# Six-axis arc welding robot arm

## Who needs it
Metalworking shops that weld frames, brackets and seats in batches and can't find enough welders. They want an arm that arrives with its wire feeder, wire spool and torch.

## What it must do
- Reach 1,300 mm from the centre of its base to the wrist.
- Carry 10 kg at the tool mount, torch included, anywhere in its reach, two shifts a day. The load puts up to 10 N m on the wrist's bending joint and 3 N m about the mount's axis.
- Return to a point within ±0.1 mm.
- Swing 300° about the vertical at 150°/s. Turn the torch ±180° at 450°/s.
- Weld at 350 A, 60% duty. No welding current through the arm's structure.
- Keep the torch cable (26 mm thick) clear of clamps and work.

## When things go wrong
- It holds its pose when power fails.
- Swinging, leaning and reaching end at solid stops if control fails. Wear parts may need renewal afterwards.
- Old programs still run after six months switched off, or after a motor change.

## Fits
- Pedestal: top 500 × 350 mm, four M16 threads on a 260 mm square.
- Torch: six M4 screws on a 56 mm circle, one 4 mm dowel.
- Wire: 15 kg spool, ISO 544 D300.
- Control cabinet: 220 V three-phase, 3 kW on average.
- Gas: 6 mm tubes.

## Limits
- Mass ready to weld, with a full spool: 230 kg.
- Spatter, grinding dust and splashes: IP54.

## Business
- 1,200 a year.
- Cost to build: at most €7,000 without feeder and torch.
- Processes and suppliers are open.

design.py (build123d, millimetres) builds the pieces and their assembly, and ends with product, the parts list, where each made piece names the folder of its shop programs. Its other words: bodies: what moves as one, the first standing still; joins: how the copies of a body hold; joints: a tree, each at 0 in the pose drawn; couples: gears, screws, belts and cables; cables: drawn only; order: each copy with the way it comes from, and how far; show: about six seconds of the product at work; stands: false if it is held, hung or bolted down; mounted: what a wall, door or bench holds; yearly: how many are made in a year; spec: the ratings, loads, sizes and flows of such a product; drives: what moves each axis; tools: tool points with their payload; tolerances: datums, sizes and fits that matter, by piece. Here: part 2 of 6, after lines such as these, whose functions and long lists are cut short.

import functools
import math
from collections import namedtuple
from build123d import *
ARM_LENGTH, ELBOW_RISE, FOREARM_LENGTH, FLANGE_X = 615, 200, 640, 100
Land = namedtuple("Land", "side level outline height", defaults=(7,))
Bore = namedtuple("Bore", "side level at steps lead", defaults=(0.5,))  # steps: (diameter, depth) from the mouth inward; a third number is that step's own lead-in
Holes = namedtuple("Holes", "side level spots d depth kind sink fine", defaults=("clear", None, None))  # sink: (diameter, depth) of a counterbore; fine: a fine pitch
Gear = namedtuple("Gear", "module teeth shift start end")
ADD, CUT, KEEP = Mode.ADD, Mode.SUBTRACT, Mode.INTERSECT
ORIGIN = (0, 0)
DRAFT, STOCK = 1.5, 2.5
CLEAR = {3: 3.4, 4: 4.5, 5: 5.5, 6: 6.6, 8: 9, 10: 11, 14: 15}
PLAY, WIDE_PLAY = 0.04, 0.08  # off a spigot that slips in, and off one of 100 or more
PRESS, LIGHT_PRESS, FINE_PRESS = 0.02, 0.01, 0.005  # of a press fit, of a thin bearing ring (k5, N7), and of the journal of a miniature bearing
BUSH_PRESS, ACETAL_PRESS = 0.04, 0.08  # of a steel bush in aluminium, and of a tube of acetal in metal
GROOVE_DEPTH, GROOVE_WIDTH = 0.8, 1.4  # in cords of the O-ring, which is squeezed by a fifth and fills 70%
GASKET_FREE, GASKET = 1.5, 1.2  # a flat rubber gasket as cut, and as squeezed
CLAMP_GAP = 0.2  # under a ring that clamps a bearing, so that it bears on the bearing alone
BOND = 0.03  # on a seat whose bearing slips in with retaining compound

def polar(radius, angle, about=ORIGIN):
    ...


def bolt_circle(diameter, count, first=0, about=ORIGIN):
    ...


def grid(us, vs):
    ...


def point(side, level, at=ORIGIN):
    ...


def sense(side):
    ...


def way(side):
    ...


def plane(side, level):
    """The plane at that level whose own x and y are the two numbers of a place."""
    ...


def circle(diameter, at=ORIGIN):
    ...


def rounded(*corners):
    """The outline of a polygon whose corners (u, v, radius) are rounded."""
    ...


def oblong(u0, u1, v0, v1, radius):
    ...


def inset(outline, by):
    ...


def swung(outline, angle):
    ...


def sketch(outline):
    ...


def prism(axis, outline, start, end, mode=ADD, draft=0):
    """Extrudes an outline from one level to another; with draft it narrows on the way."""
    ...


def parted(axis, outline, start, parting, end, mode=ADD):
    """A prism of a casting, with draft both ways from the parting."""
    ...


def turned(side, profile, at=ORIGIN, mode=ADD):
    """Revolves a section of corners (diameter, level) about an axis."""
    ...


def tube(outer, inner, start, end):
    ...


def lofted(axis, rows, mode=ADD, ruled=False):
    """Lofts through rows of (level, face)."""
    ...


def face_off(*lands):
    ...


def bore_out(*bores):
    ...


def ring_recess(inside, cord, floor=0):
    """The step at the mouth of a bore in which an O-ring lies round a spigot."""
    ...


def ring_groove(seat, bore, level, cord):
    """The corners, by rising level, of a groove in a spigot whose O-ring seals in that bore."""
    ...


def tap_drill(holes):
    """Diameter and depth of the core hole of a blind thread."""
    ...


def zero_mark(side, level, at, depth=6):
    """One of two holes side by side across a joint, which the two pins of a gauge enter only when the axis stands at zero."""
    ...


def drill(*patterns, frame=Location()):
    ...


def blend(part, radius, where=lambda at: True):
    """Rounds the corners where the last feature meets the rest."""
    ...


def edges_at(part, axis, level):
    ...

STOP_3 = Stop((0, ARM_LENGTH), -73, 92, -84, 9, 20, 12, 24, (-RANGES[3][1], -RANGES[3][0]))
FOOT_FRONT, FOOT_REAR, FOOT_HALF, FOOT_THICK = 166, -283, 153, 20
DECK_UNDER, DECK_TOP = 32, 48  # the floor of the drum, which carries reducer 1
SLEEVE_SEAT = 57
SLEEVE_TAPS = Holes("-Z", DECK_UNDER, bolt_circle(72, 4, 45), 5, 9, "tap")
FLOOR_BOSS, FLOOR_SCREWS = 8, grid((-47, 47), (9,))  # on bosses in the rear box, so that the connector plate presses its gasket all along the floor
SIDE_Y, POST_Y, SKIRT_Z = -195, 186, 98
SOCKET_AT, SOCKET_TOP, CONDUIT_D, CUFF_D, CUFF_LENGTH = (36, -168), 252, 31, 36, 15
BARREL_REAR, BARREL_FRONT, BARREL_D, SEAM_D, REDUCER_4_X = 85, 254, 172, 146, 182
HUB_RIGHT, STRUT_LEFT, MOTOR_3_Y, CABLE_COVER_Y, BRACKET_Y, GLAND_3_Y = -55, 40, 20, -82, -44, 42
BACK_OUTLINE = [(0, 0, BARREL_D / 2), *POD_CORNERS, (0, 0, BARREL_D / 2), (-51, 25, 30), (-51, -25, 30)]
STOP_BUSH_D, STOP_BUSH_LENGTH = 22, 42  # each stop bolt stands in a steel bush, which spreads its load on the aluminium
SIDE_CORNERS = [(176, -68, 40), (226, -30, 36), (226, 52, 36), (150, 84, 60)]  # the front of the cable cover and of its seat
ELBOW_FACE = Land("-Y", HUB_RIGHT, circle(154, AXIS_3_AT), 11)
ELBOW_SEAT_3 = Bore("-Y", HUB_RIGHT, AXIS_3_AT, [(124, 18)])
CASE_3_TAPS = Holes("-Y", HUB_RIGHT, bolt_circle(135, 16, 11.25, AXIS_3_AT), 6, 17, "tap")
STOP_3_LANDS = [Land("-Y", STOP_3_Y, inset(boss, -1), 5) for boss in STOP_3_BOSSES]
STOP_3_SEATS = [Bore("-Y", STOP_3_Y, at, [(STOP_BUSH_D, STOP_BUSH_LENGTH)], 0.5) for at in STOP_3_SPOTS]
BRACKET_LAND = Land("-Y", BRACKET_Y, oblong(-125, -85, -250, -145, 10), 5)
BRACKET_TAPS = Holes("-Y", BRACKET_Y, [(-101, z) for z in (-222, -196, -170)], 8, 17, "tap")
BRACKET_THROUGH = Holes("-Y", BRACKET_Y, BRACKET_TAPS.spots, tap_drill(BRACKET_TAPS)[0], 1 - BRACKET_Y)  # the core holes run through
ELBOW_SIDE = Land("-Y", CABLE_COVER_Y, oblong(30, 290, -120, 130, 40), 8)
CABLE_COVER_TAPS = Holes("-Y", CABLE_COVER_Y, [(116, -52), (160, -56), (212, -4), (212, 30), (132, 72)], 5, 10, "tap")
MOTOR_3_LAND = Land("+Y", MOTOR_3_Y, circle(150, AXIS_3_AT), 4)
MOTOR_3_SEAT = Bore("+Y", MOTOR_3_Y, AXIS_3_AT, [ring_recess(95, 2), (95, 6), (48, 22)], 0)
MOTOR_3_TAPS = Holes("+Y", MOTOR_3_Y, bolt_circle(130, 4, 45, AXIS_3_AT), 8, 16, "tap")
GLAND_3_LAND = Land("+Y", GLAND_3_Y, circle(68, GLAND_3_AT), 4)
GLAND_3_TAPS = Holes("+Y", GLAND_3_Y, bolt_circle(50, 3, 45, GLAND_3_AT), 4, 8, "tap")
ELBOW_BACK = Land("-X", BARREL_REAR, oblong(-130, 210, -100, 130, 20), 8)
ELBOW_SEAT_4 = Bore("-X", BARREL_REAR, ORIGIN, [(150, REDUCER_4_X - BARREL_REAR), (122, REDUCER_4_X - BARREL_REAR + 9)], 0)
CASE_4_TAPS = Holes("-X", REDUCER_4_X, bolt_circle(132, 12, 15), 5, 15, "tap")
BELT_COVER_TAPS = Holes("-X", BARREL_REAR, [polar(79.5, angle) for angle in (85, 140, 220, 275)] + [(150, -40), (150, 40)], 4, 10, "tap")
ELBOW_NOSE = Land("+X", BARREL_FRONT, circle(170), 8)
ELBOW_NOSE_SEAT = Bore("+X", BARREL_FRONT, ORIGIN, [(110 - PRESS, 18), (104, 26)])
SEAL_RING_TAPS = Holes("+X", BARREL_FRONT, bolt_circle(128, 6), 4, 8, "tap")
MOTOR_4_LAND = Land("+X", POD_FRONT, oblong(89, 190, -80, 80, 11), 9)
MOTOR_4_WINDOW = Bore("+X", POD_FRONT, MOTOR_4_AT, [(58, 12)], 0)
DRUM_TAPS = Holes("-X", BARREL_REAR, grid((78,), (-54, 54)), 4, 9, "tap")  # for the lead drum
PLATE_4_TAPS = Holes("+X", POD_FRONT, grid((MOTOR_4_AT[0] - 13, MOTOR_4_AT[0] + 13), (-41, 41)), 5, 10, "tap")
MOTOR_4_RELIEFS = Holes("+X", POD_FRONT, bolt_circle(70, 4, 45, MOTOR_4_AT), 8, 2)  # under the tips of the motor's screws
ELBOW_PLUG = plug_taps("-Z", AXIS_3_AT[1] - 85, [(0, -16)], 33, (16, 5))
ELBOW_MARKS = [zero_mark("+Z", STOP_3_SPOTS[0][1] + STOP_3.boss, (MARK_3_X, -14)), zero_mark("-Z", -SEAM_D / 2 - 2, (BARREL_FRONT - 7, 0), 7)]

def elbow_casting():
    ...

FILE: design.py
def make_elbow_housing():
    with BuildPart() as housing:
        add(elbow_casting())
        face_off(ELBOW_FACE, *STOP_3_LANDS, BRACKET_LAND, ELBOW_SIDE, MOTOR_3_LAND, GLAND_3_LAND, ELBOW_BACK, ELBOW_NOSE, MOTOR_4_LAND)
        bore_out(ELBOW_SEAT_3, MOTOR_3_SEAT, ELBOW_SEAT_4, ELBOW_NOSE_SEAT, MOTOR_4_WINDOW, *STOP_3_SEATS)
        drill(CASE_3_TAPS, BRACKET_TAPS, BRACKET_THROUGH, CABLE_COVER_TAPS, MOTOR_3_TAPS, GLAND_3_TAPS, CASE_4_TAPS, BELT_COVER_TAPS, DRUM_TAPS, SEAL_RING_TAPS, PLATE_4_TAPS, MOTOR_4_RELIEFS, ELBOW_PLUG, *ELBOW_MARKS)
    return housing.part


COVER_WALL, COVER_SEAT = 4, 8
CABLE_COVER_IN, CABLE_COVER_DEPTH = CABLE_COVER_Y - GASKET, 66
SNOUT_AT, SNOUT_WIDTH, SNOUT_DEPTH = (68, -86), 74, 38  # the end of the snout where it leaves the housing, and how far out the conduit enters
SNOUT_TURN, SNOUT_OUT = 240, 15  # the mouth looks down, back and outward, so that the conduit passes over the arm with axis 3 at its top
CABLE_COVER_CORNERS = [(122, -68, 26), *SIDE_CORNERS, (68, 84, 36), (62, -14, 60)]
CABLE_COVER_ROWS = [(-STOCK, 0, 0), (16, 0.6, 4), (36, 1.8, 16), (52, 4.5, 34), (61, 10, 48), (CABLE_COVER_DEPTH, 18, 58)]  # depth, how far the edge has drawn in, and the front back
SNOUT_FRAME = Rot(0, 270 - SNOUT_TURN, 0) * Rot(-SNOUT_OUT, 0, 0)  # in which the mouth looks down
MOUTH = (SNOUT_FRAME.inverse() * Pos(point("Y", CABLE_COVER_IN, SNOUT_AT)) * SNOUT_FRAME * Pos(0, -SNOUT_DEPTH, 0)).position
SNOUT = Bore("-Z", round(MOUTH.Z), (round(MOUTH.X), round(MOUTH.Y)), [(CUFF_D, 26)], 0)
CABLE_COVER_FACE = Land("+Y", CABLE_COVER_IN, oblong(-40, 290, -150, 130, 40))
CABLE_COVER_HOLES = Holes("-Y", CABLE_COVER_IN - CABLE_COVER_DEPTH - 2, CABLE_COVER_TAPS.spots, CLEAR[5], CABLE_COVER_DEPTH + 2, "clear", (10, CABLE_COVER_DEPTH + 2 - COVER_SEAT))
# Four screws stand on the slopes of the cover. Each counterbore starts on a spot face that is open downhill
SPOT_FACE_D, SPOT_FACE_RUN, SPOT_FACE_ROWS = 12, 14, [(44, 295), (21, 0), (21, 0), (52, 90)]  # its height over the rim, and the way it opens
CABLE_COVER_SPOT_FACES = [Land("-Y", CABLE_COVER_IN - height, circle(SPOT_FACE_D, polar(SPOT_FACE_RUN, angle, at)) + circle(SPOT_FACE_D, at), 19) for at, (height, angle) in zip(CABLE_COVER_TAPS.spots[1:], SPOT_FACE_ROWS)]


def cable_cover_rows(wall):
    """The cover is deepest at the rear; its front sinks toward the barrel, and the end of its snout leans."""
    rows = []
    for depth, edge, front in CABLE_COVER_ROWS:
        end = polar(edge / 2 - depth * math.tan(math.radians(SNOUT_OUT)), SNOUT_TURN, SNOUT_AT)
        snout = [(*polar(SNOUT_WIDTH / 2, SNOUT_TURN + side, end), 14 + 0.6 * edge) for side in (-90, 90)]
        outline = rounded(*snout, *[(x - front * max(x - 122, 0) / 104, z, r) for x, z, r in CABLE_COVER_CORNERS])
        rows.append((CABLE_COVER_IN - depth + wall * depth / CABLE_COVER_DEPTH + (depth < 0 < wall), sketch(inset(outline, edge + wall))))
    return rows


@functools.cache
def cable_cover_skin():
    with BuildPart() as skin:
        lofted("Y", cable_cover_rows(0))
    return skin.part


@functools.cache
def cable_cover_room():
    """Open toward the housing; where the snout overhangs it a wall closes it, and a boss takes the cuff of the conduit."""
    with BuildPart() as room:
        lofted("Y", cable_cover_rows(COVER_WALL))
        prism("Y", rounded((0, -130, 5), (150, -130, 5), (150, -62, 1), (92, -62, 8), (92, 120, 5), (0, 120, 5)), CABLE_COVER_IN + 9, CABLE_COVER_IN - COVER_WALL, CUT)
        add(SNOUT_FRAME * prism("Z", circle(CUFF_D + 8, SNOUT.at), SNOUT.level - 5, SNOUT.level + 18, Mode.PRIVATE), mode=CUT)
        add(SNOUT_FRAME * prism("Z", circle(CUFF_D - 8, SNOUT.at), SNOUT.level + 6, SNOUT.level + 20, Mode.PRIVATE))
        for x, z in CABLE_COVER_TAPS.spots:
            prism("Y", [(x, z, 9), (x + (x - 130) / 8, z * 1.15, 9)], CABLE_COVER_IN + 9, CABLE_COVER_IN - CABLE_COVER_DEPTH - 4, CUT)
    return room.part


@functools.cache
def cable_cover_casting():
    with BuildPart() as casting:
        add(cable_cover_skin())
        add(cable_cover_room(), mode=CUT)
    return casting.part


def make_cable_cover():
    with BuildPart() as cover:
        add(cable_cover_casting())
        face_off(CABLE_COVER_FACE, *CABLE_COVER_SPOT_FACES)
        drill(CABLE_COVER_HOLES)
        add(SNOUT_FRAME * prism("Z", circle(CUFF_D, SNOUT.at), SNOUT.level - 2, SNOUT.level + SNOUT.steps[0][1], Mode.PRIVATE), mode=CUT)
    return cover.part


Cover = namedtuple("Cover", "side level depth outline edge wall spots screw seat")


def cover_face(cover):
    return Land(("+" if sense(cover.side) < 0 else "-") + cover.side[-1], cover.level, oblong(-200, 800, -200, 200, 40))


def cover_holes(cover):
    return Holes(cover.side, cover.level + sense(cover.side) * cover.depth, cover.spots, CLEAR[cover.screw], cover.depth, "clear", (2 * cover.screw, cover.depth - cover.seat))


@functools.cache
def cover_casting(name):
    """A dished cover with a boss under each screw."""
    side, level, depth, outline, edge, wall, spots, screw, _ = COVERS[name]
    rim, top = level - sense(side) * 2, level + sense(side) * depth
    with BuildPart() as room:
        prism(side, inset(outline, wall), rim, top - sense(side) * wall, draft=3)
        fillet(edges_at(room, side[-1], top - sense(side) * wall), edge - wall)
        for at in spots:
            prism(side, circle(2 * screw + 2 * wall + 2, at), top, rim, CUT, 2.5)
    with BuildPart() as casting:
        prism(side, outline, rim, top, draft=3)
        fillet(edges_at(casting, side[-1], top), edge)
        add(room.part, mode=CUT)
    return casting.part


def cover(name):
    with BuildPart() as piece:
        add(cover_casting(name))
        face_off(cover_face(COVERS[name]))
        drill(cover_holes(COVERS[name]))
    return piece.part


BELT_COVER_DEPTH = 26
BELT_COVER_MOUTH = Bore("-X", BARREL_REAR - BELT_COVER_DEPTH, ORIGIN, [(60, COVER_WALL + 1)], 0)
FEEDER_PORT = Bore("-X", BELT_COVER_MOUTH.level, (-49, -17), [(26, COVER_WALL + 1)], 0)  # for the lines to the feeder


def make_belt_cover():
    with BuildPart() as piece:
        add(cover("belt"))
        bore_out(BELT_COVER_MOUTH, FEEDER_PORT)
    return piece.part


# ---------------------------------------------------------------- Forearm and cheek covers
WRIST_AT = (FOREARM_LENGTH, 0)
ROOT_X, ROOT_WALL_X, CHEEK_RIGHT, CHEEK_LEFT, FORK_RIGHT, FORK_LEFT, FOREARM_WALL = 261, 279, -76, 88, -61, 58, 6
CHEEK_OUTLINE = [(*WRIST_AT, 59), (352, -90, 197), (312, 62, 44), (284, -4, 16), (300, -2, 18), (378, -81, -90)]
CHEEK_SCREWS = [(292, -13.4), (380, 15.6), (483, -10), (585, -39), (690.5, -14), (612, 58), (512, 75.4), (410, 93), (300, 97.5)]
CHEEK_RIM, CHEEK_BOSS = 4.5, 13
CHANNEL_ROWS = [  # x, y right and left, z below and above, corner radius
    (ROOT_WALL_X + 2, -43, 43, -44, 41, 32),
    (320, -47, 46, -78, 40, 31),
    (362, -51, 50, -114, 39, 29),
    (404, -55, 53, -140, 39, 27),
    (446, -58.5, 56, -150, 48, 26),
    (488, -60.5, 57.5, -150, 84, 26),
    (530, FORK_RIGHT, FORK_LEFT, -150, 140, 26),
]
MOTOR_5_AT, MOTOR_5_Y, MOTOR_6_AT, MOTOR_6_Y, PLATE_SCREW_X = (322, 68), 74, (375, 68), -62, 31
PLATE_OUTLINE = [(-PLATE_SCREW_X, 0, 7), (-16, -16, 5.5), (16, -16, 5.5), (PLATE_SCREW_X, 0, 7), (16, 16, 5.5), (-16, 16, 5.5)]
BEARING_5_Y, REDUCER_5_Y = -72, 68
FOREARM_ROOT = Land("-X", ROOT_X, circle(170))
ROOT_BORE = 53
ROOT_PILOT = Bore("-X", ROOT_X, ORIGIN, [(85, 3), (ROOT_BORE, 21, 0.5)])
ROOT_HOLES = Holes("-X", ROOT_X + 3, bolt_circle(68, 8, 22.5), CLEAR[6], 17)
ROOT_SEAT = Land("+X", ROOT_WALL_X, circle(80), 3)  # for the steel ring under the screws
ROOT_DOWEL = Holes("-X", ROOT_X + 3, [polar(34, 270)], 5, 7, "ream")
CHEEK_FACES = [Land(side, level, oblong(220, 760, -130, 160, 40)) for side, level in (("-Y", CHEEK_RIGHT), ("+Y", CHEEK_LEFT))]
CHEEK_TAPS = [Holes(face.side, face.level, CHEEK_SCREWS, 4, 9, "tap") for face in CHEEK_FACES]
WRIST_MOTORS = [("-Y", MOTOR_6_Y, MOTOR_6_AT), ("+Y", MOTOR_5_Y, MOTOR_5_AT)]
WRIST_MOTOR_LANDS = [Land(side, y, [(x + u, z + v, r + 2.5) for u, v, r in PLATE_OUTLINE], 4) for side, y, (x, z) in WRIST_MOTORS]
WRIST_MOTOR_WINDOWS = [Land(side, y - sense(side) * 10, oblong(x - 24, x + 24, z - 21.5, z + 21.5, 4), 10) for side, y, (x, z) in WRIST_MOTORS]
WRIST_PLATE_TAPS = [Holes(side, y, grid((x - PLATE_SCREW_X, x + PLATE_SCREW_X), (z,)), 4, 9, "through tap") for side, y, (x, z) in WRIST_MOTORS]
BEARING_5_LAND = Land("-Y", BEARING_5_Y, circle(78, WRIST_AT), 4)
BEARING_5_SEAT = Bore("-Y", BEARING_5_Y, WRIST_AT, [(58 + BOND, 12)])  # it has no shoulder: reducer 5 alone places the wrist
REDUCER_5_SEAT = Bore("+Y", REDUCER_5_Y + 10, WRIST_AT, [(91, 4), (90, 10), ring_recess(71, 1.5, 10), (71.2, 21)], 0)
CASE_5_TAPS = Holes("+Y", REDUCER_5_Y, bolt_circle(81, 8, 22.5, WRIST_AT), 4, 10, "through tap")
LEAD_BOSS_Y, LEAD_SEAL_D = 58, 16
LEAD_HOLES = [Holes(side, sense(side) * (LEAD_BOSS_Y + 1), [(x, 24)], LEAD_SEAL_D, 24) for side, x in (("-Y", 332), ("+Y", 358))]  # for the leads of motors 5 and 6
FOREARM_MARKS = [zero_mark("-Z", -SEAM_D / 2, (ROOT_X + 7, 0)), zero_mark("+Z", 61, (FOREARM_LENGTH, FORK_RIGHT - 7), 7)]
COVERS = {
    "belt": Cover("-X", BARREL_REAR - GASKET, BELT_COVER_DEPTH - GASKET, BACK_OUTLINE, 12, COVER_WALL, BELT_COVER_TAPS.spots, 4, COVER_SEAT),
    "right": Cover("-Y", CHEEK_RIGHT - GASKET, 20 - GASKET, CHEEK_OUTLINE, 9, 3.5, CHEEK_SCREWS, 4, 5),
    "left": Cover("+Y", CHEEK_LEFT + GASKET, 20 - GASKET, CHEEK_OUTLINE, 9, 3.5, CHEEK_SCREWS, 4, 5),
}


@functools.cache
def forearm_channel(wall=0):
    """The way of the torch cable, open below, which widens into the fork."""
    rows = [(x - wall * (2 * (k == 0) + (k > 4)), sketch(inset(oblong(*row), -wall))) for k, (x, *row) in enumerate(CHANNEL_ROWS)]
    with BuildPart() as channel:
        lofted("X", rows)
        prism("X", inset(oblong(*CHANNEL_ROWS[-1][1:]), -wall), rows[-1][0], 730)
    return channel.part


@functools.cache
def forearm_skin():
    with BuildPart() as skin:
        turned("X", [(0, ROOT_X - 9), (SEAM_D, ROOT_X - 9), (SEAM_D, 290), (SEAM_D - 4, 400), (0, 400)])
        parted("Y", rounded((ROOT_X - 4, -90, 3), (287, -90, 3), (287, -72, 6), (357, 7, 110), (420, 11, 3), (420, 90, 3), (ROOT_X - 4, 90, 3)), -80, 0, 80, KEEP)
        parted("Y", inset(CHEEK_OUTLINE, -2.3), CHEEK_RIGHT - STOCK, 0, CHEEK_LEFT + STOCK)
        blend(skin, 4, lambda at: at.X < 310 and at.Z > -10)
    return skin.part


@functools.cache
def forearm_room():
    """The pockets of the two belts, and the hump between them where the motors lie."""
    with BuildPart() as room:
        prism("Y", inset(CHEEK_OUTLINE, CHEEK_RIM), CHEEK_RIGHT - 20, CHEEK_LEFT + 20)
        add(forearm_channel(FOREARM_WALL), mode=CUT)
        for side, level in (("-Y", CHEEK_RIGHT), ("+Y", CHEEK_LEFT)):
            add([prism("Y", circle(CHEEK_BOSS, at), level + sense(side) * 21, level - sense(side) * (14 if at[0] < 440 and at[1] > 50 else 40), Mode.PRIVATE) for at in CHEEK_SCREWS], mode=CUT)
        for side, y, (x, z) in WRIST_MOTORS:
            prism("Y", oblong(x - 56 + 17 * (y < 0), x + 39, 36, 112, 5), y - sense(side) * 1, y - sense(side) * 9, CUT)
            prism("Y", [(x + u, z + v, r + 1) for u, v, r in PLATE_OUTLINE], y + sense(side) * STOCK, y - sense(side) * 5, CUT)
        prism("Y", inset(WRIST_MOTOR_WINDOWS[0].outline, STOCK), MOTOR_6_Y - 5, MOTOR_6_Y + 12)  # the window of motor 6 is cored, since no riser reaches its wall
        for holes in LEAD_HOLES:
            prism("Y", circle(LEAD_SEAL_D + 8, holes.spots[0]), sense(holes.side) * 30, sense(holes.side) * LEAD_BOSS_Y, CUT)
        prism("Y", circle(CHEEK_BOSS, (FOREARM_LENGTH, 54)), CHEEK_RIGHT + 2, FORK_RIGHT, CUT)  # under the zero mark
        prism("Y", circle(72, WRIST_AT), BEARING_5_Y - STOCK, FORK_RIGHT, CUT)
        prism("Y", circle(100, WRIST_AT), REDUCER_5_Y + 6 + STOCK, FORK_LEFT, CUT)
    return room.part


@functools.cache
def forearm_casting():
    with BuildPart() as casting:
        add(forearm_skin())
        add(forearm_channel(), mode=CUT)
        add(forearm_room(), mode=CUT)
    return casting.part


def make_forearm():
    with BuildPart() as forearm:
        add(forearm_casting())
        face_off(FOREARM_ROOT, ROOT_SEAT, *CHEEK_FACES, *WRIST_MOTOR_LANDS, *WRIST_MOTOR_WINDOWS, BEARING_5_LAND)
        bore_out(ROOT_PILOT, BEARING_5_SEAT, REDUCER_5_SEAT)
        drill(ROOT_HOLES, ROOT_DOWEL, *CHEEK_TAPS, *WRIST_PLATE_TAPS, CASE_5_TAPS, *LEAD_HOLES, *FOREARM_MARKS)
    return forearm.part


RIM_GASKETS = {  # axis, outline, width of the rim, screws, and the bosses round them
    "cheek": ("Y", CHEEK_OUTLINE, CHEEK_RIM, CHEEK_SCREWS, CHEEK_BOSS),
    "belt cover": ("X", BACK_OUTLINE, 5, BELT_COVER_TAPS.spots, CHEEK_BOSS),
}


def rim_gasket(name):
    axis, outline, rim, spots, boss = RIM_GASKETS[name]
    with BuildPart() as window:
        prism(axis, inset(outline, rim), 0, GASKET_FREE)
        add([prism(axis, circle(boss, at), 0, GASKET_FREE, Mode.PRIVATE) for at in spots], mode=CUT)
    with BuildPart() as gasket:
        prism(axis, outline, 0, GASKET_FREE)
        add(window.part, mode=CUT)
        drill(Holes("-" + axis, 0, spots, CLEAR[4], GASKET_FREE))
    return gasket.part


def make_cheek_gasket():
    return rim_gasket("cheek")


def make_belt_cover_gasket():
    return rim_gasket("belt cover")


def make_right_cheek_cover():
    return cover("right")


def make_left_cheek_cover():
    return cover("left")


# ---------------------------------------------------------------- Wrist body
GEARCASE_REAR, GEARCASE_FRONT, WRIST_RIGHT, WRIST_LEFT, WRIST_TOP = 48, 86, -58, 56, -45
WRIST_GAP, SHAFT_6_AT = (-21, 33), (-40, 0)
WRIST_FRONT = Land("+X", GEARCASE_FRONT, oblong(-120, 120, -120, 120, 30))
WRIST_SEAT_6 = Bore("+X", GEARCASE_FRONT, ORIGIN, [(90, 15), (78, 32), (56, 36, 0.5), (49, 38.5)])
PASSAGE_6 = 45
EAR_PASSAGE = Bore("-X", WRIST_TOP, ORIGIN, [(PASSAGE_6, GEARCASE_REAR - WRIST_TOP)], 0)  # the bore of the flange runs on along the thick ear, for the torch cable
PLATE_6_TAPS = Holes("+X", GEARCASE_FRONT, grid((-43, 43), (-43, 43)), 5, 10, "tap")
WRIST_SIDES = [Land(side, level, oblong(-120, 160, -120, 120, 30)) for side, level in (("-Y", WRIST_RIGHT), ("+Y", WRIST_LEFT))]
TRUNNION_SEAT = Bore("-Y", WRIST_RIGHT, ORIGIN, [ring_recess(27, 1), (27, 14)], 0)
TRUNNION_TAPS = Holes("-Y", WRIST_RIGHT, grid((-10, 10), (-15, 15)), 3, 8, "tap")
OUTPUT_5_SEAT = Bore("+Y", WRIST_LEFT, ORIGIN, [(56, 2), (24, 25)])
EAR_RECESS = Land("-Y", WRIST_GAP[1] + 3, circle(38), 3)  # inside the left ear
OUTPUT_5_TAPS = Holes("+Y", WRIST_LEFT - 2, bolt_circle(36, 8, 22.5), 4, 10, "tap")
OUTPUT_5_DOWEL = Holes("+Y", WRIST_LEFT - 2, [polar(18, 0)], 4, 7, "ream")
WRIST_CROWN = Land("-X", WRIST_TOP, oblong(-80, -8, -50, 50, 10))
SHAFT_6_BORE = Bore("-X", WRIST_TOP, SHAFT_6_AT, [(28, 93), (22, 94), (16, 117)])
SHAFT_CAP_TAPS = Holes("-X", WRIST_TOP, grid(SHAFT_6_AT[:1], (-18, 18)), 3, 7, "tap")
WRIST_PLUGS = [Holes(side, sense(side) * 55, [(64, -18)], 6, 23, "through tap") for side in ("+Z", "-Z")]  # grease of axis 6 goes in at one and out at the other
WRIST_MARK = zero_mark("+Z", 51, (0, -30), 7)


@functools.cache
def wrist_casting():
    """A rounded gear case with a boss at each corner, and two ears; the thick one holds the bevel pair."""
    front = GEARCASE_FRONT + STOCK
    with BuildPart() as casting:
        prism("Y", [(0, 0, 50), (front + 10, -52, 5), (front + 10, 52, 5)], -70, 70)
        prism("X", oblong(WRIST_RIGHT - 4.5, WRIST_LEFT + 4.5, -58, 58, 36), front, -60, KEEP, 1.1)
        prism("X", oblong(WRIST_GAP[0] - 2, WRIST_GAP[1] + 2, -80, 80, 5), -60, GEARCASE_REAR, CUT, 1.1)
        fillet([edge for edge in casting.edges(Select.LAST) if abs(edge.position_at(0.5).X - GEARCASE_REAR) < 0.01 and abs(edge.tangent_at(0.5).Z) > 0.9], 2)
        for y, z in PLATE_6_TAPS.spots:
            prism("X", [(y, z, 10), (y * 0.6, z * 0.6, 26)], front, GEARCASE_FRONT - 17, draft=6)
        turned("X", [(0, front), (82, front), (70, GEARCASE_FRONT - 29), (0, GEARCASE_FRONT - 29)], mode=CUT)
        turned("X", [(0, -60), (24, -60), (21, 20), (15, 24), (14, 44), (0, 44)], SHAFT_6_AT, CUT)
    return casting.part


def make_wrist_body():
    with BuildPart() as body:
        add(wrist_casting())
        face_off(WRIST_FRONT, *WRIST_SIDES, WRIST_CROWN, EAR_RECESS)
        bore_out(WRIST_SEAT_6, EAR_PASSAGE, TRUNNION_SEAT, OUTPUT_5_SEAT, SHAFT_6_BORE)
        drill(PLATE_6_TAPS, TRUNNION_TAPS, OUTPUT_5_TAPS, OUTPUT_5_DOWEL, SHAFT_CAP_TAPS, *WRIST_PLUGS, WRIST_MARK)
    return body.part


# ---------------------------------------------------------------- Gears, pulleys and turned pieces
def half_tooth(gear, radius, backlash):
    """Half the angle, in degrees, that a tooth takes up at that radius."""
    pitch, pressure = gear.module * gear.teeth / 2, math.radians(20)
    roll = math.acos(min(1, pitch * math.cos(pressure) / radius))
    thick = gear.module * (math.pi / 2 + 2 * gear.shift * math.tan(pressure) - backlash)
    return math.degrees(thick / 2 / pitch + math.tan(pressure) - pressure - math.tan(roll) + roll)


def tip_d(gear):
    return gear.module * (gear.teeth + 2 + 2 * gear.shift)


def cut_teeth(axis, gear):
    """Involute teeth, with a gap on the first axis across."""
    tip = tip_d(gear) / 2
    root, step = tip - 2.25 * gear.module, 180 / gear.teeth
    form = max(root + 0.1 * gear.module, gear.module * gear.teeth / 2 * math.cos(math.radians(20)))
    flank = [polar(r, step - half_tooth(gear, r, BACKLASH)) for r in (form, (form + tip) / 2, tip + 0.05)]
    upper = [polar(root, step - half_tooth(gear, form, BACKLASH) * (1 if form > root + 0.2 * gear.module else 1.04)), *flank]
    lower = [(u, -v) for u, v in upper]
    beyond = (tip + 1, 0)
    gap = Face(Wire([Edge.make_line(lower[0], upper[0]), Edge.make_line(*upper[:2]), Edge.make_three_point_arc(*upper[1:]), Edge.make_line(upper[3], beyond),
                     Edge.make_line(beyond, lower[3]), Edge.make_three_point_arc(*lower[:0:-1]), Edge.make_line(*lower[1::-1])]))
    extrude([plane(axis, gear.start) * Rot(0, 0, 2 * step * k) * gap for k in range(gear.teeth)], gear.end - gear.start, dir=way(axis), mode=CUT)


def pulley_d(teeth):
    """Across the teeth of an HTD 5M pulley."""
    return round(teeth * 5 / math.pi - 1.14, 2)


def belt_groove(teeth):
    return [(pulley_d(teeth) / 2 - 0.6, 0, 1.6), (pulley_d(teeth) / 2 + 2, 0, 1.6)]


def cut_grooves(axis, teeth, start, end):
    groove = sketch(belt_groove(teeth))
    extrude([plane(axis, start) * Rot(0, 0, 360 * k / teeth) * groove for k in range(teeth)], end - start, dir=way(axis), mode=CUT)


KEYS = {8: (2, 1), 14: (5, 2.3), 19: (6, 2.8), 22: (6, 2.8)}  # DIN 6885: width, and depth in the hub


def keyway(axis, shaft, start, end, mode=CUT, less=0):
    width, depth = KEYS[shaft]
    extrude(plane(axis, start) * Face(Wire.make_polygon(grid((shaft / 4,), (-width / 2 + less, width / 2 - less)) + grid((shaft / 2 + depth - 5 * less,), (width / 2 - less, -width / 2 + less)))), end - start, dir=way(axis), mode=mode)


def round_piece(axis, profile, *holes):
    with BuildPart() as piece:
        turned(axis, profile)
        drill(*holes)
    return piece.part


BACKLASH = 0.06  # off each tooth, in modules
SLEEVE_D, SLEEVE_BORE, SLEEVE_UNDER, SLEEVE_TOP, SLEEVE_RING_Z = 55, 51, DECK_UNDER - 5, 176, DECK_TOP + 8
SLEEVE_GROOVE = ring_groove(SLEEVE_SEAT - PLAY, SLEEVE_SEAT, SLEEVE_RING_Z, 2)
CABLE_SLEEVE = [(SLEEVE_BORE, SLEEVE_UNDER, 0.5), (84, SLEEVE_UNDER, 0.5), (84, DECK_UNDER), (SLEEVE_SEAT - PLAY, DECK_UNDER), *SLEEVE_GROOVE, (SLEEVE_SEAT - PLAY, 62, 1), (SLEEVE_D - PLAY, 62), (SLEEVE_D - PLAY, SLEEVE_TOP, 0.8), (SLEEVE_BORE, SLEEVE_TOP, 0.5)]
LINER_BORE, LINER_SEAT, LINER_LENGTH = 48, SLEEVE_BORE + ACETAL_PRESS, 74  # one goes in at each end of the sleeve, so that the harness slides on acetal
SLEEVE_LINER = [(LINER_BORE, -LINER_LENGTH, 0.5), (LINER_SEAT, -LINER_LENGTH, 0.5), (LINER_SEAT, 0), (58, 0), (58, 2, 0.3), (LINER_BORE + 6, 2), (LINER_BORE + 2, 0.5), (LINER_BORE, -3)]
SLEEVE_HOLES = Holes("-Z", SLEEVE_UNDER, SLEEVE_TAPS.spots, CLEAR[5], 5)
CENTRE_TEETH, PINION_TEETH = Gear(1.5, 92, 0, 122, 136), Gear(1.5, 24, 0, 121, 138)
CENTRE_GEAR = [(SLEEVE_SEAT, 119, 0.5), (70 - PLAY, 119, 0.5), (70 - PLAY, 122), (tip_d(CENTRE_TEETH), 122), (tip_d(CENTRE_TEETH), 136), (76, 136), (76, 137), (70 + LIGHT_PRESS, 137), (70 + LIGHT_PRESS, 146.5, 0.5), (SLEEVE_SEAT, 146.5, 0.5)]
CENTRE_GEAR_HOLES = Holes("+Z", 136, bolt_circle(94, 6), CLEAR[5], 14, "clear", (10, 5.5))
PINION = [(19, 121, 0.5), (tip_d(PINION_TEETH), 121), (tip_d(PINION_TEETH), 138), (31, 138), (31, 154, 0.5), (19, 154, 0.5)]
PINION_SET_TAP = Holes("-X", -15.5, [(0, 146)], 5, 6.5, "through tap")
STOP_BUSH = [(0, -STOP_BUSH_LENGTH), (STOP_BUSH_D + BUSH_PRESS, -STOP_BUSH_LENGTH, 1), (STOP_BUSH_D + BUSH_PRESS, 0, 0.3), (0, 0)]
STOP_BUSH_TAP = Holes("+Z", 0, [ORIGIN], STOP_3.bolt, 28, "through tap")
STOP_BUSH_CORE = Holes("+Z", 0, [ORIGIN], tap_drill(STOP_BUSH_TAP)[0], STOP_BUSH_LENGTH)  # it runs through, and lets the air out of the seat

HUB_4_X, BORE_4 = 212, 54
HUB_4 = [(BORE_4, HUB_4_X, 0.5), (85 - PLAY, HUB_4_X, 0.5), (85 - PLAY, 234), (85 + LIGHT_PRESS, 235), (85 + LIGHT_PRESS, 249), (85 - PLAY, 250), (85 - PLAY, ROOT_X + 3, 1), (BORE_4, ROOT_X + 3, 0.5)]
HUB_4_HOLES = Holes("+X", ROOT_X + 3, ROOT_HOLES.spots, CLEAR[6], ROOT_X + 3 - HUB_4_X)
HUB_4_DOWEL = Holes("+X", ROOT_X + 3, ROOT_DOWEL.spots, 5, 7, "ream")
OUTPUT_4_DOWEL = Holes("-X", HUB_4_X, [polar(34, 90)], 5, 8, "ream to floor")
SEAL_RING = [(103, 249.2), (110 - WIDE_PLAY - PRESS, 249.2, 0.5), (110 - WIDE_PLAY - PRESS, BARREL_FRONT), (SEAM_D, BARREL_FRONT, 0.5), (SEAM_D, ROOT_X - 1, 0.5), (100, ROOT_X - 1, 0.5), (100, BARREL_FRONT), (90, BARREL_FRONT), (90, 251), (103, 251)]
SEAL_RING_HOLES = Holes("+X", ROOT_X - 1, SEAL_RING_TAPS.spots, CLEAR[4], 6, "countersunk", (9.2, 2.35))
# The guide tube runs from behind the belt cover into the forearm, and gives the torch cable a clear passage of its own. It is pressed into the root of the forearm,
# behind which its barb springs out, and a flat on its collar keys it in the root ring. The flat leads of the wrist lie in grooves on its outside, under a shrunk sleeve.
TUBE_D, TUBE_BORE, TUBE_SEAT, TUBE_COLLAR_D = 52, 45, ROOT_BORE + ACETAL_PRESS, 56
TUBE_REAR_X, TUBE_BARB_X, TUBE_COLLAR_X, TUBE_FRONT_X = BELT_COVER_MOUTH.level - 5, ROOT_X + 2.8, ROOT_WALL_X + 0.1, ROOT_WALL_X + 3.1
GUIDE_TUBE = [(TUBE_BORE, TUBE_REAR_X, 1.5), (TUBE_D, TUBE_REAR_X, 1), (TUBE_D, TUBE_BARB_X - 5), (ROOT_BORE + 0.8, TUBE_BARB_X - 1), (ROOT_BORE + 0.8, TUBE_BARB_X), (TUBE_SEAT, TUBE_BARB_X), (TUBE_SEAT, TUBE_COLLAR_X),
              (TUBE_COLLAR_D, TUBE_COLLAR_X), (TUBE_COLLAR_D, TUBE_FRONT_X, 0.5), (TUBE_BORE, TUBE_FRONT_X, 1)]
LEAD_WIDTH, LEAD_THICK, LEAD_X, GROOVE_ANGLES = 9.5, 1.6, 110, (135, 105, 75, 45)
TUBE_GROOVE = Land("+Z", 23.9, [(LEAD_X, 0, 5), (TUBE_FRONT_X + 2, 0, 5)], 4.7)
TUBE_FLAT = Land("-Z", -26.6, [(TUBE_COLLAR_X + 1.5, y, 5) for y in (-12, 12)], 2)
# The lead drum holds the rolling loops of those leads, and shields them from the pulley. Its wall is cut away at the window to the cable cover.
DRUM_4_D, DRUM_4_WALL, DRUM_4_FRONT, DRUM_4_DRAFT, DRUM_4_EAR = 149.4, 2, 117.5, 1, 2.5
DRUM_4_FLOOR = DRUM_4_FRONT - DRUM_4_WALL
LEAD_CLAMP_AT, LEAD_CLAMP_D, LEAD_CLAMP_X = (-60, -6), 16, DRUM_4_FLOOR - 12
DRUM_4_HOLES = Holes("-X", BARREL_REAR - DRUM_4_EAR, DRUM_TAPS.spots, CLEAR[4], DRUM_4_EAR)

TEETH_4, TEETH_5, TEETH_6 = (30, 48), (16, 32), (14, 48)  # motor pulley, driven pulley
PULLEY_4_X, PULLEY_5_Y, PULLEY_6_Y = (119, 130), (89, 100), (-88, -77)
PULLEY_4 = [(BORE_4, 122, 0.5), (67, 122), (67, 119), (pulley_d(48), 119), (pulley_d(48), 130), (66, 130, 0.3), (66, 128), (BORE_4, 128)]
PULLEY_4_HOLES = Holes("-X", 122, bolt_circle(60, 6), CLEAR[3], 6)  # the heads lie in its recess
PULLEY_5 = [(8, 91.5, 0.3), (32, 91.5), (32, 89), (pulley_d(32), 89), (pulley_d(32), 100), (38, 100), (38, 99), (8, 99, 0.3)]
PULLEY_6 = [(8, -87, 0.3), (62, -87), (62, -88), (pulley_d(48), -88), (pulley_d(48), -77), (32, -77), (32, -80), (8, -80, 0.3)]
RELIEF_5, RELIEF_6 = tube(32, 12, 91.5, 92.5), tube(32, 12, -80, -81)  # each pulley reaches over its outer bearing, and bears on the inner ring alone

CAP_5_Y = REDUCER_5_Y + 4
SEAT_608, SHIM = 22 - LIGHT_PRESS, 0.3
INPUT_CAP = [(SEAT_608, 76, 0.3), (64, 76), (64, CAP_5_Y), (90 - PLAY, CAP_5_Y, 0.5), (90 - PLAY, 79, 0.5), (29, 79), (29, 91.5, 0.5), (SEAT_608, 91.5, 0.3), (SEAT_608, 84.5), (19, 84.5), (19, 83), (SEAT_608, 83)]
INPUT_CAP_HOLES = Holes("+Y", 79, bolt_circle(81, 8, 22.5), CLEAR[4], 7)
INPUT_SHAFT_5 = [(0, 67.5), (8 + PRESS, 67.5, 0.3), (8 + PRESS, 74.5), (11, 74.5), (11, 76), (8 + FINE_PRESS, 76), (8 + FINE_PRESS, 91.5), (8 - PRESS, 92), (8 - PRESS, 98.7, 0.3), (0, 98.7)]
INPUT_SHAFT_6 = [(0, -86.7), (8 - PRESS, -86.7, 0.3), (8 - PRESS, -80.5), (8 + FINE_PRESS, -80), (8 + FINE_PRESS, -60 + SHIM), (11, -60 + SHIM), (11, -58), (6 + PRESS, -58), (6 + PRESS, -49, 0.3), (0, -49)]
END_TAP_5, END_TAP_6 = Holes("+Y", 98.7, [ORIGIN], 3, 7, "tap"), Holes("-Y", -86.7, [ORIGIN], 3, 7, "tap")

KEYSEAT_5, KEYSEAT_6 = Land("+X", 2.8, [(93.2, 0, 1), (97.2, 0, 1)], 2), Land("+X", 2.8, [(-85.2, 0, 1), (-81.2, 0, 1)], 2)
GENERATOR_KEYSEAT = Land("+X", 2.8, [(69.3, 0, 1), (73.3, 0, 1)], 2)
# At the 24 N m peak of axis 6 the bearing behind the bevel pinion carries 960 N, of 1,370 at rest, and the one behind the spur pinion 1,060 of 2,250.
TRUNNION = [(23, WRIST_RIGHT + 2.5), (27 - PLAY, WRIST_RIGHT + 2.5, 0.3), (27 - PLAY, WRIST_RIGHT), (45 + LIGHT_PRESS, WRIST_RIGHT, 0.5), (45 + LIGHT_PRESS, -71), (48, -71), (48, -75, 0.5), (28, -75), (28, -80, 0.5),
            (SEAT_608, -80, 0.3), (SEAT_608, -73), (19, -73), (19, -67), (SEAT_608, -67), (SEAT_608, -60), (23, -59)]
TRUNNION_HOLES = Holes("-Y", -75, TRUNNION_TAPS.spots, CLEAR[3], 17, "clear", (6, 3.5))

BEVEL_MODULE, BEVEL_TEETH, BEVEL_FACE, BEVEL_BACKLASH = 1, (16, 24), 4.5, 0.01  # a lapped pair; the shim behind the pinion is picked for 0.02 of play
PINION_PIN, WHEEL_PIN = Holes("+Z", 3.1, [(0, -55.5)], 2, 6.2), Holes("+Z", 6.1, [(17, 0)], 2, 12.2)  # spring pins across the hubs of the bevel gears
SHAFT_TEETH, RING_TEETH, SPRUNG_TEETH = Gear(1, 12, 0.4, 56, 70.5), Gear(1, 68, -0.4, 59, 71), Gear(1, 68, -0.4, 54.5, 59)
RUN_OUT_X, RUN_OUT_D, RUN_OUT_BLEND = 48, tip_d(SHAFT_TEETH) - 4.5 * SHAFT_TEETH.module, 3  # the hob runs out in a neck as deep as the teeth, which blends into the journal
TRANSFER_SHAFT = [(0, -36), (6 + FINE_PRESS, -36, 0.3), (6 + FINE_PRESS, -31), (7.8, -31), (7.8, -29), (11.8, -27), (11.8, 7), (12 + PRESS, 8), (12 + PRESS, 20), (20, 20, 0.5), (20, 38), (18, 39), (18, 41), (15 + FINE_PRESS, 41), (15 + FINE_PRESS, RUN_OUT_X),
                  (tip_d(SHAFT_TEETH), RUN_OUT_X), (tip_d(SHAFT_TEETH), SHAFT_TEETH.end), (0, SHAFT_TEETH.end)]
# A thin ring gear turns free beside the wide one, under the heads of its screws. Six springs, each half in a pocket of either, turn the two to opposite flanks with 3.6 N m,
# so that there is no play up to that torque, and they give way to the run-out of the hardened teeth. The flange is twisted against them as it slides into mesh.
RING_SPLIT = math.degrees((2 * BACKLASH * RING_TEETH.module - 0.01) / (RING_TEETH.module * RING_TEETH.teeth))
SPRING_WIRE, SPRING_D, SPRING_COILS, SPRING_FREE, SPRING_FITTED = 0.6, 3.5, 12, 16.5, 11.7
SPRING_RADIUS, SPRING_ANGLES, SPRING_WIND = 27.5, range(0, 360, 60), 0.8  # the pockets of the thin gear lead its teeth by so many degrees
POCKET_LENGTH, POCKET_WIDTH, POCKET_DEPTH = 12, 5, 1.8
SPACER_D, SPACER_LENGTH, NOTCH_WIDTH, HEAD_RECESS = 4, 2.6, 5, (7, 2)
CAP_RING_X = WRIST_TOP + 4  # the shim in the cap is picked to leave the transfer shaft 0.02 to 0.05 of end play
CAP_GROOVE = ring_groove(28 - PLAY, 28, CAP_RING_X, 1.5)
SHAFT_CAP = [(0, WRIST_TOP - 4), (43, WRIST_TOP - 4, 0.5), (43, WRIST_TOP), (28 - PLAY, WRIST_TOP), *CAP_GROOVE, (28 - PLAY, -31, 0.5), (13 + BOND, -31, 0.5), (13 + BOND, -36 - SHIM), (10.5, -36 - SHIM), (10.5, -38), (0, -38)]
SHAFT_CAP_FLATS = [Land("-X", WRIST_TOP + 1, oblong(*sorted((side * 17, side * 40)), -30, 30, 6), 6) for side in (-1, 1)]
SHAFT_CAP_HOLES = Holes("-X", WRIST_TOP - 4, grid((0,), (-18, 18)), CLEAR[3], 4)
RING_BORE = 48
RING_GEAR, SPRUNG_GEAR = [[(RING_BORE, gear.start, 0.3), (tip_d(gear), gear.start), (tip_d(gear), gear.end), (RING_BORE, gear.end, 0.3)] for gear in (RING_TEETH, SPRUNG_TEETH)]
RING_GEAR_HOLES = Holes("-X", RING_TEETH.start, bolt_circle(54, 6, 30), CLEAR[3], RING_TEETH.end - RING_TEETH.start)
SPRUNG_NOTCHES = [Land("-X", SPRUNG_TEETH.start + depth, [(0.8 * y, 0.8 * z, width / 2), (y, z, width / 2)], depth) for width, depth in (HEAD_RECESS, (NOTCH_WIDTH, SPRUNG_TEETH.end - SPRUNG_TEETH.start)) for y, z in RING_GEAR_HOLES.spots]
RING_POCKETS, SPRUNG_POCKETS = [[Land(side, RING_TEETH.start - sense(side) * POCKET_DEPTH, swung(oblong(SPRING_RADIUS - POCKET_WIDTH / 2, SPRING_RADIUS + POCKET_WIDTH / 2, -POCKET_LENGTH / 2, POCKET_LENGTH / 2, 1), angle + wind), POCKET_DEPTH)
                                 for angle in SPRING_ANGLES] for side, wind in (("-X", 0), ("+X", SPRING_WIND))]
TOOL_FLANGE = [(PASSAGE_6, 49, 0.4), (RING_BORE - PLAY, 49, 0.5), (RING_BORE - PLAY, 71 + CLAMP_GAP), (60, 71 + CLAMP_GAP, 0.5), (60, 84), (70, 84), (70, 85), (75, 85, 1), (75, FLANGE_X, 0.5), (PASSAGE_6, FLANGE_X, 1)]
RING_GEAR_TAPS = Holes("-X", 71 + CLAMP_GAP, RING_GEAR_HOLES.spots, 3, 8, "tap")
TOOL_TAPS = Holes("+X", FLANGE_X, bolt_circle(56, 6), 4, 9, "tap")  # for a through-arm torch
TOOL_DOWEL = Holes("+X", FLANGE_X, [polar(28, 90)], 4, 6, "ream")
PLATE_6_BACK, PLATE_6_FRONT = GEARCASE_FRONT + CLAMP_GAP, GEARCASE_FRONT + 9
PLATE_6_OUTLINE = [part for at in bolt_circle(2 * math.hypot(*PLATE_6_TAPS.spots[0]), 4, 45) for part in ((*at, 8), (0, 0, 55.5))]
FLANGE_MARK, PLATE_6_MARK = [Land("+X", level - 1, [(0, z, 1), (0, z + 4, 1)], 1) for level, z in ((FLANGE_X, 35), (PLATE_6_FRONT, 52))]  # notches in line at the zero of axis 6
PLATE_6_GROOVE = tube(104, 100, PLATE_6_BACK, GEARCASE_FRONT + 1.5 * GROOVE_DEPTH)
PLATE_6_SPIGOT = [(82, 84), (90 - PLAY, 84), (90 - PLAY, PLATE_6_BACK), (82, PLATE_6_BACK)]
PLATE_6_BORE = Bore("+X", PLATE_6_FRONT, ORIGIN, [(95, 5), (82, 11.5)])
PLATE_6_HOLES = Holes("+X", PLATE_6_FRONT, PLATE_6_TAPS.spots, CLEAR[5], 9, "clear", (9.5, 3))


def make_cable_sleeve():
    return round_piece("Z", CABLE_SLEEVE, SLEEVE_HOLES)


def make_sleeve_liner():
    return round_piece("Z", SLEEVE_LINER)


def make_stop_bush():
    return round_piece("Z", STOP_BUSH, STOP_BUSH_TAP, STOP_BUSH_CORE)


def make_centre_gear():
    with BuildPart() as gear:
        turned("Z", CENTRE_GEAR)
        drill(CENTRE_GEAR_HOLES)
        cut_teeth("Z", CENTRE_TEETH)
    return gear.part


def make_motor_pinion():
    with BuildPart() as pinion:
        turned("Z", PINION)
        keyway("Z", 19, 120, 155)
        drill(PINION_SET_TAP)
        cut_teeth("Z", PINION_TEETH)
    return pinion.part


def make_output_hub():
    return round_piece("X", HUB_4, HUB_4_HOLES, HUB_4_DOWEL, OUTPUT_4_DOWEL)


def make_seal_ring():
    return round_piece("X", SEAL_RING, SEAL_RING_HOLES)


def make_guide_tube():
    with BuildPart() as guide:
        turned("X", GUIDE_TUBE)
        groove = prism("Z", TUBE_GROOVE.outline, TUBE_GROOVE.level, TUBE_GROOVE.level + TUBE_GROOVE.height, Mode.PRIVATE)
        add([Rot(angle - 90, 0, 0) * groove for angle in GROOVE_ANGLES], mode=CUT)
        face_off(TUBE_FLAT)
    return guide.part


def drum_4_skin():
    with BuildPart() as skin:
        prism("X", circle(DRUM_4_D), BARREL_REAR, DRUM_4_FRONT, draft=DRUM_4_DRAFT)
    return skin.part


def make_lead_drum():
    (y, z), rear, inside = LEAD_CLAMP_AT, DRUM_4_HOLES.level, DRUM_4_D - 2 * DRUM_4_WALL
    with BuildPart() as drum:
        add(drum_4_skin())
        prism("X", circle(inside), BARREL_REAR, DRUM_4_FLOOR, CUT, DRUM_4_DRAFT)
        prism("X", circle(LEAD_CLAMP_D + 2 * DRUM_4_WALL, LEAD_CLAMP_AT), DRUM_4_FLOOR, LEAD_CLAMP_X, draft=DRUM_4_DRAFT)
        for u, v in DRUM_TAPS.spots:
            prism("X", [(0.7 * u, 0.7 * v, 9), (u, v, 5.5)], BARREL_REAR, rear)
        prism("X", circle(inside), BARREL_REAR, rear, CUT)
        prism("X", oblong(-90, -58, -46, 46, 3), rear, LEAD_CLAMP_X - 0.5, CUT, DRUM_4_DRAFT)
        prism("X", oblong(-90, -60, 6, 28, 1), rear, DRUM_4_FLOOR, CUT, DRUM_4_DRAFT)
        prism("X", circle(LEAD_CLAMP_D + 0.2, LEAD_CLAMP_AT), LEAD_CLAMP_X, DRUM_4_FLOOR, CUT, DRUM_4_DRAFT / 2)
        prism("X", oblong(y - 3.8, y + 3.8, z - 12, z + 12, 1), LEAD_CLAMP_X, DRUM_4_FLOOR, CUT, DRUM_4_DRAFT)
        prism("X", circle(TUBE_D + 3), DRUM_4_FLOOR, DRUM_4_FRONT, CUT)
        drill(DRUM_4_HOLES)
    return drum.part


def make_axis_4_pulley():
    with BuildPart() as pulley:
        turned("X", PULLEY_4)
        drill(PULLEY_4_HOLES)
        cut_grooves("X", TEETH_4[1], *PULLEY_4_X)
    return pulley.part


def keyed_pulley(profile, relief, teeth, span):
    with BuildPart() as pulley:
        turned("Y", profile)
        turned("Y", relief, mode=CUT)
        keyway("Y", 8, *span)
        cut_grooves("Y", teeth, *span)
    return pulley.part


def make_axis_5_pulley():
    return keyed_pulley(PULLEY_5, RELIEF_5, TEETH_5[1], PULLEY_5_Y)


def make_axis_6_pulley():
    return keyed_pulley(PULLEY_6, RELIEF_6, TEETH_6[1], PULLEY_6_Y)


def make_input_cap():
    return round_piece("Y", INPUT_CAP, INPUT_CAP_HOLES)


def keyed_shaft(profile, keyseats, *holes):
    with BuildPart() as shaft:
        turned("Y", profile)
        drill(*holes)
        face_off(*keyseats)
    return shaft.part


def make_axis_5_input_shaft():
    return keyed_shaft(INPUT_SHAFT_5, [KEYSEAT_5, GENERATOR_KEYSEAT], END_TAP_5)


def make_axis_6_input_shaft():
    return keyed_shaft(INPUT_SHAFT_6, [KEYSEAT_6], END_TAP_6, PINION_PIN)


def make_trunnion():
    return round_piece("Y", TRUNNION, TRUNNION_HOLES)


def make_transfer_shaft():
    with BuildPart() as shaft:
        turned("X", TRANSFER_SHAFT)
        neck = rounded((RUN_OUT_X, RUN_OUT_D / 2, RUN_OUT_BLEND), (SHAFT_TEETH.start, RUN_OUT_D / 2, 0.2), (SHAFT_TEETH.start, 12, 0.2), (RUN_OUT_X, 12, 0.2))
        revolve(plane("Y", 0) * sketch(neck), Axis.X, mode=CUT)
        drill(WHEEL_PIN)
        cut_teeth("X", SHAFT_TEETH)
    return shaft.part


def make_shaft_cap():
    with BuildPart() as cap:
        turned("X", SHAFT_CAP)
        face_off(*SHAFT_CAP_FLATS)
        drill(SHAFT_CAP_HOLES)
    return cap.part


def make_ring_gear():
    with BuildPart() as gear:
        turned("X", RING_GEAR)
        drill(RING_GEAR_HOLES)
        face_off(*RING_POCKETS)
        cut_teeth("X", RING_TEETH)
    return gear.part


def make_sprung_ring_gear():
    with BuildPart() as gear:
        turned("X", SPRUNG_GEAR)
        face_off(*SPRUNG_NOTCHES, *SPRUNG_POCKETS)
        cut_teeth("X", SPRUNG_TEETH)
    return gear.part


def make_ring_gear_spring():
    return round_piece("Z", tube(SPRING_D, SPRING_D - 2 * SPRING_WIRE, 0, SPRING_FITTED))


def make_tool_flange():
    with BuildPart() as flange:
        turned("X", TOOL_FLANGE)
        drill(RING_GEAR_TAPS, TOOL_TAPS, TOOL_DOWEL)
        face_off(FLANGE_MARK)
    return flange.part


def make_bearing_plate():
    with BuildPart() as plate:
        prism("X", PLATE_6_OUTLINE, PLATE_6_BACK, PLATE_6_FRONT)
        turned("X", PLATE_6_SPIGOT)
        turned("X", PLATE_6_GROOVE, mode=CUT)
        bore_out(PLATE_6_BORE)
        drill(PLATE_6_HOLES)
        face_off(PLATE_6_MARK)
    return plate.part


# ---------------------------------------------------------------- Sheet pieces
Sheet = namedtuple("Sheet", "axis level thickness outline windows taps", defaults=((),))


def circles(diameter, spots):
    return [circle(diameter, at) for at in spots]


def slots(width, spots, travel=3):
    return [[(u - travel / 2, v, width / 2), (u + travel / 2, v, width / 2)] for u, v in spots]


PANEL_THICK, LID_THICK, PANEL_IN = 4, 3, FOOT_REAR - GASKET
PANEL_X = PANEL_IN - PANEL_THICK
CONNECTOR_SPOTS, WELD_SOCKET_AT, GAS_SPOTS, BATTERY_AT, BOARD_AT = [(-52, 90), (52, 90)], (0, 36), [(-42, 30), (42, 30)], (-96, 40), (97, 39)
CONNECTOR_TAPS = Holes("-X", PANEL_X, [(y + u, z + v) for y, z in CONNECTOR_SPOTS for u, v in grid((-41.5, 41.5), (-16, 16))], 4, PANEL_THICK, "through tap")  # Han 10 B
BATTERY_TAPS = Holes("+X", PANEL_IN, grid((BATTERY_AT[0] - 24, BATTERY_AT[0] + 24), BATTERY_AT[1:]), 3, PANEL_THICK, "through tap")
BOARD_SIZE, BOARD_HOLES = (62, 46), grid((-26, 26), (-18, 18))
POST_SPOTS = [(BOARD_AT[0] + u, BOARD_AT[1] + v) for u, v in BOARD_HOLES]
BOARD_TAPS = Holes("+X", PANEL_IN, POST_SPOTS, 3, PANEL_THICK, "through tap")
EARTH_TAP = Holes("-X", PANEL_X, [(-120, 90)], 6, PANEL_THICK, "through tap")
PANEL_OUTLINE, GASKET_SILL = oblong(-149, 149, 2, 131, 5), 9
GASKET_TABS = [corner for y, z in FLOOR_SCREWS for corner in ((y - FLOOR_BOSS, GASKET_SILL, 2), (y - FLOOR_BOSS, z + FLOOR_BOSS, 5), (y + FLOOR_BOSS, z + FLOOR_BOSS, 5), (y + FLOOR_BOSS, GASKET_SILL, 2))]
SIDE_GLAND_AT, SIDE_PORT_AT, SIDE_VENT_AT, SPOOL_AT, SPOOL_Y = (-132, 256), (-26, 258), (-25, 215), (-220, 360), POST_Y + 8
GUIDE_AT = (-404, 402)
LID_OUTLINE = rounded((-170, -194, 8), (-48, -194, 6), (-48, 172, 6), (-130, 146, 110), (-182, 50, 150), (-182, -60, 150))
ROOT_RING_THICK = 3
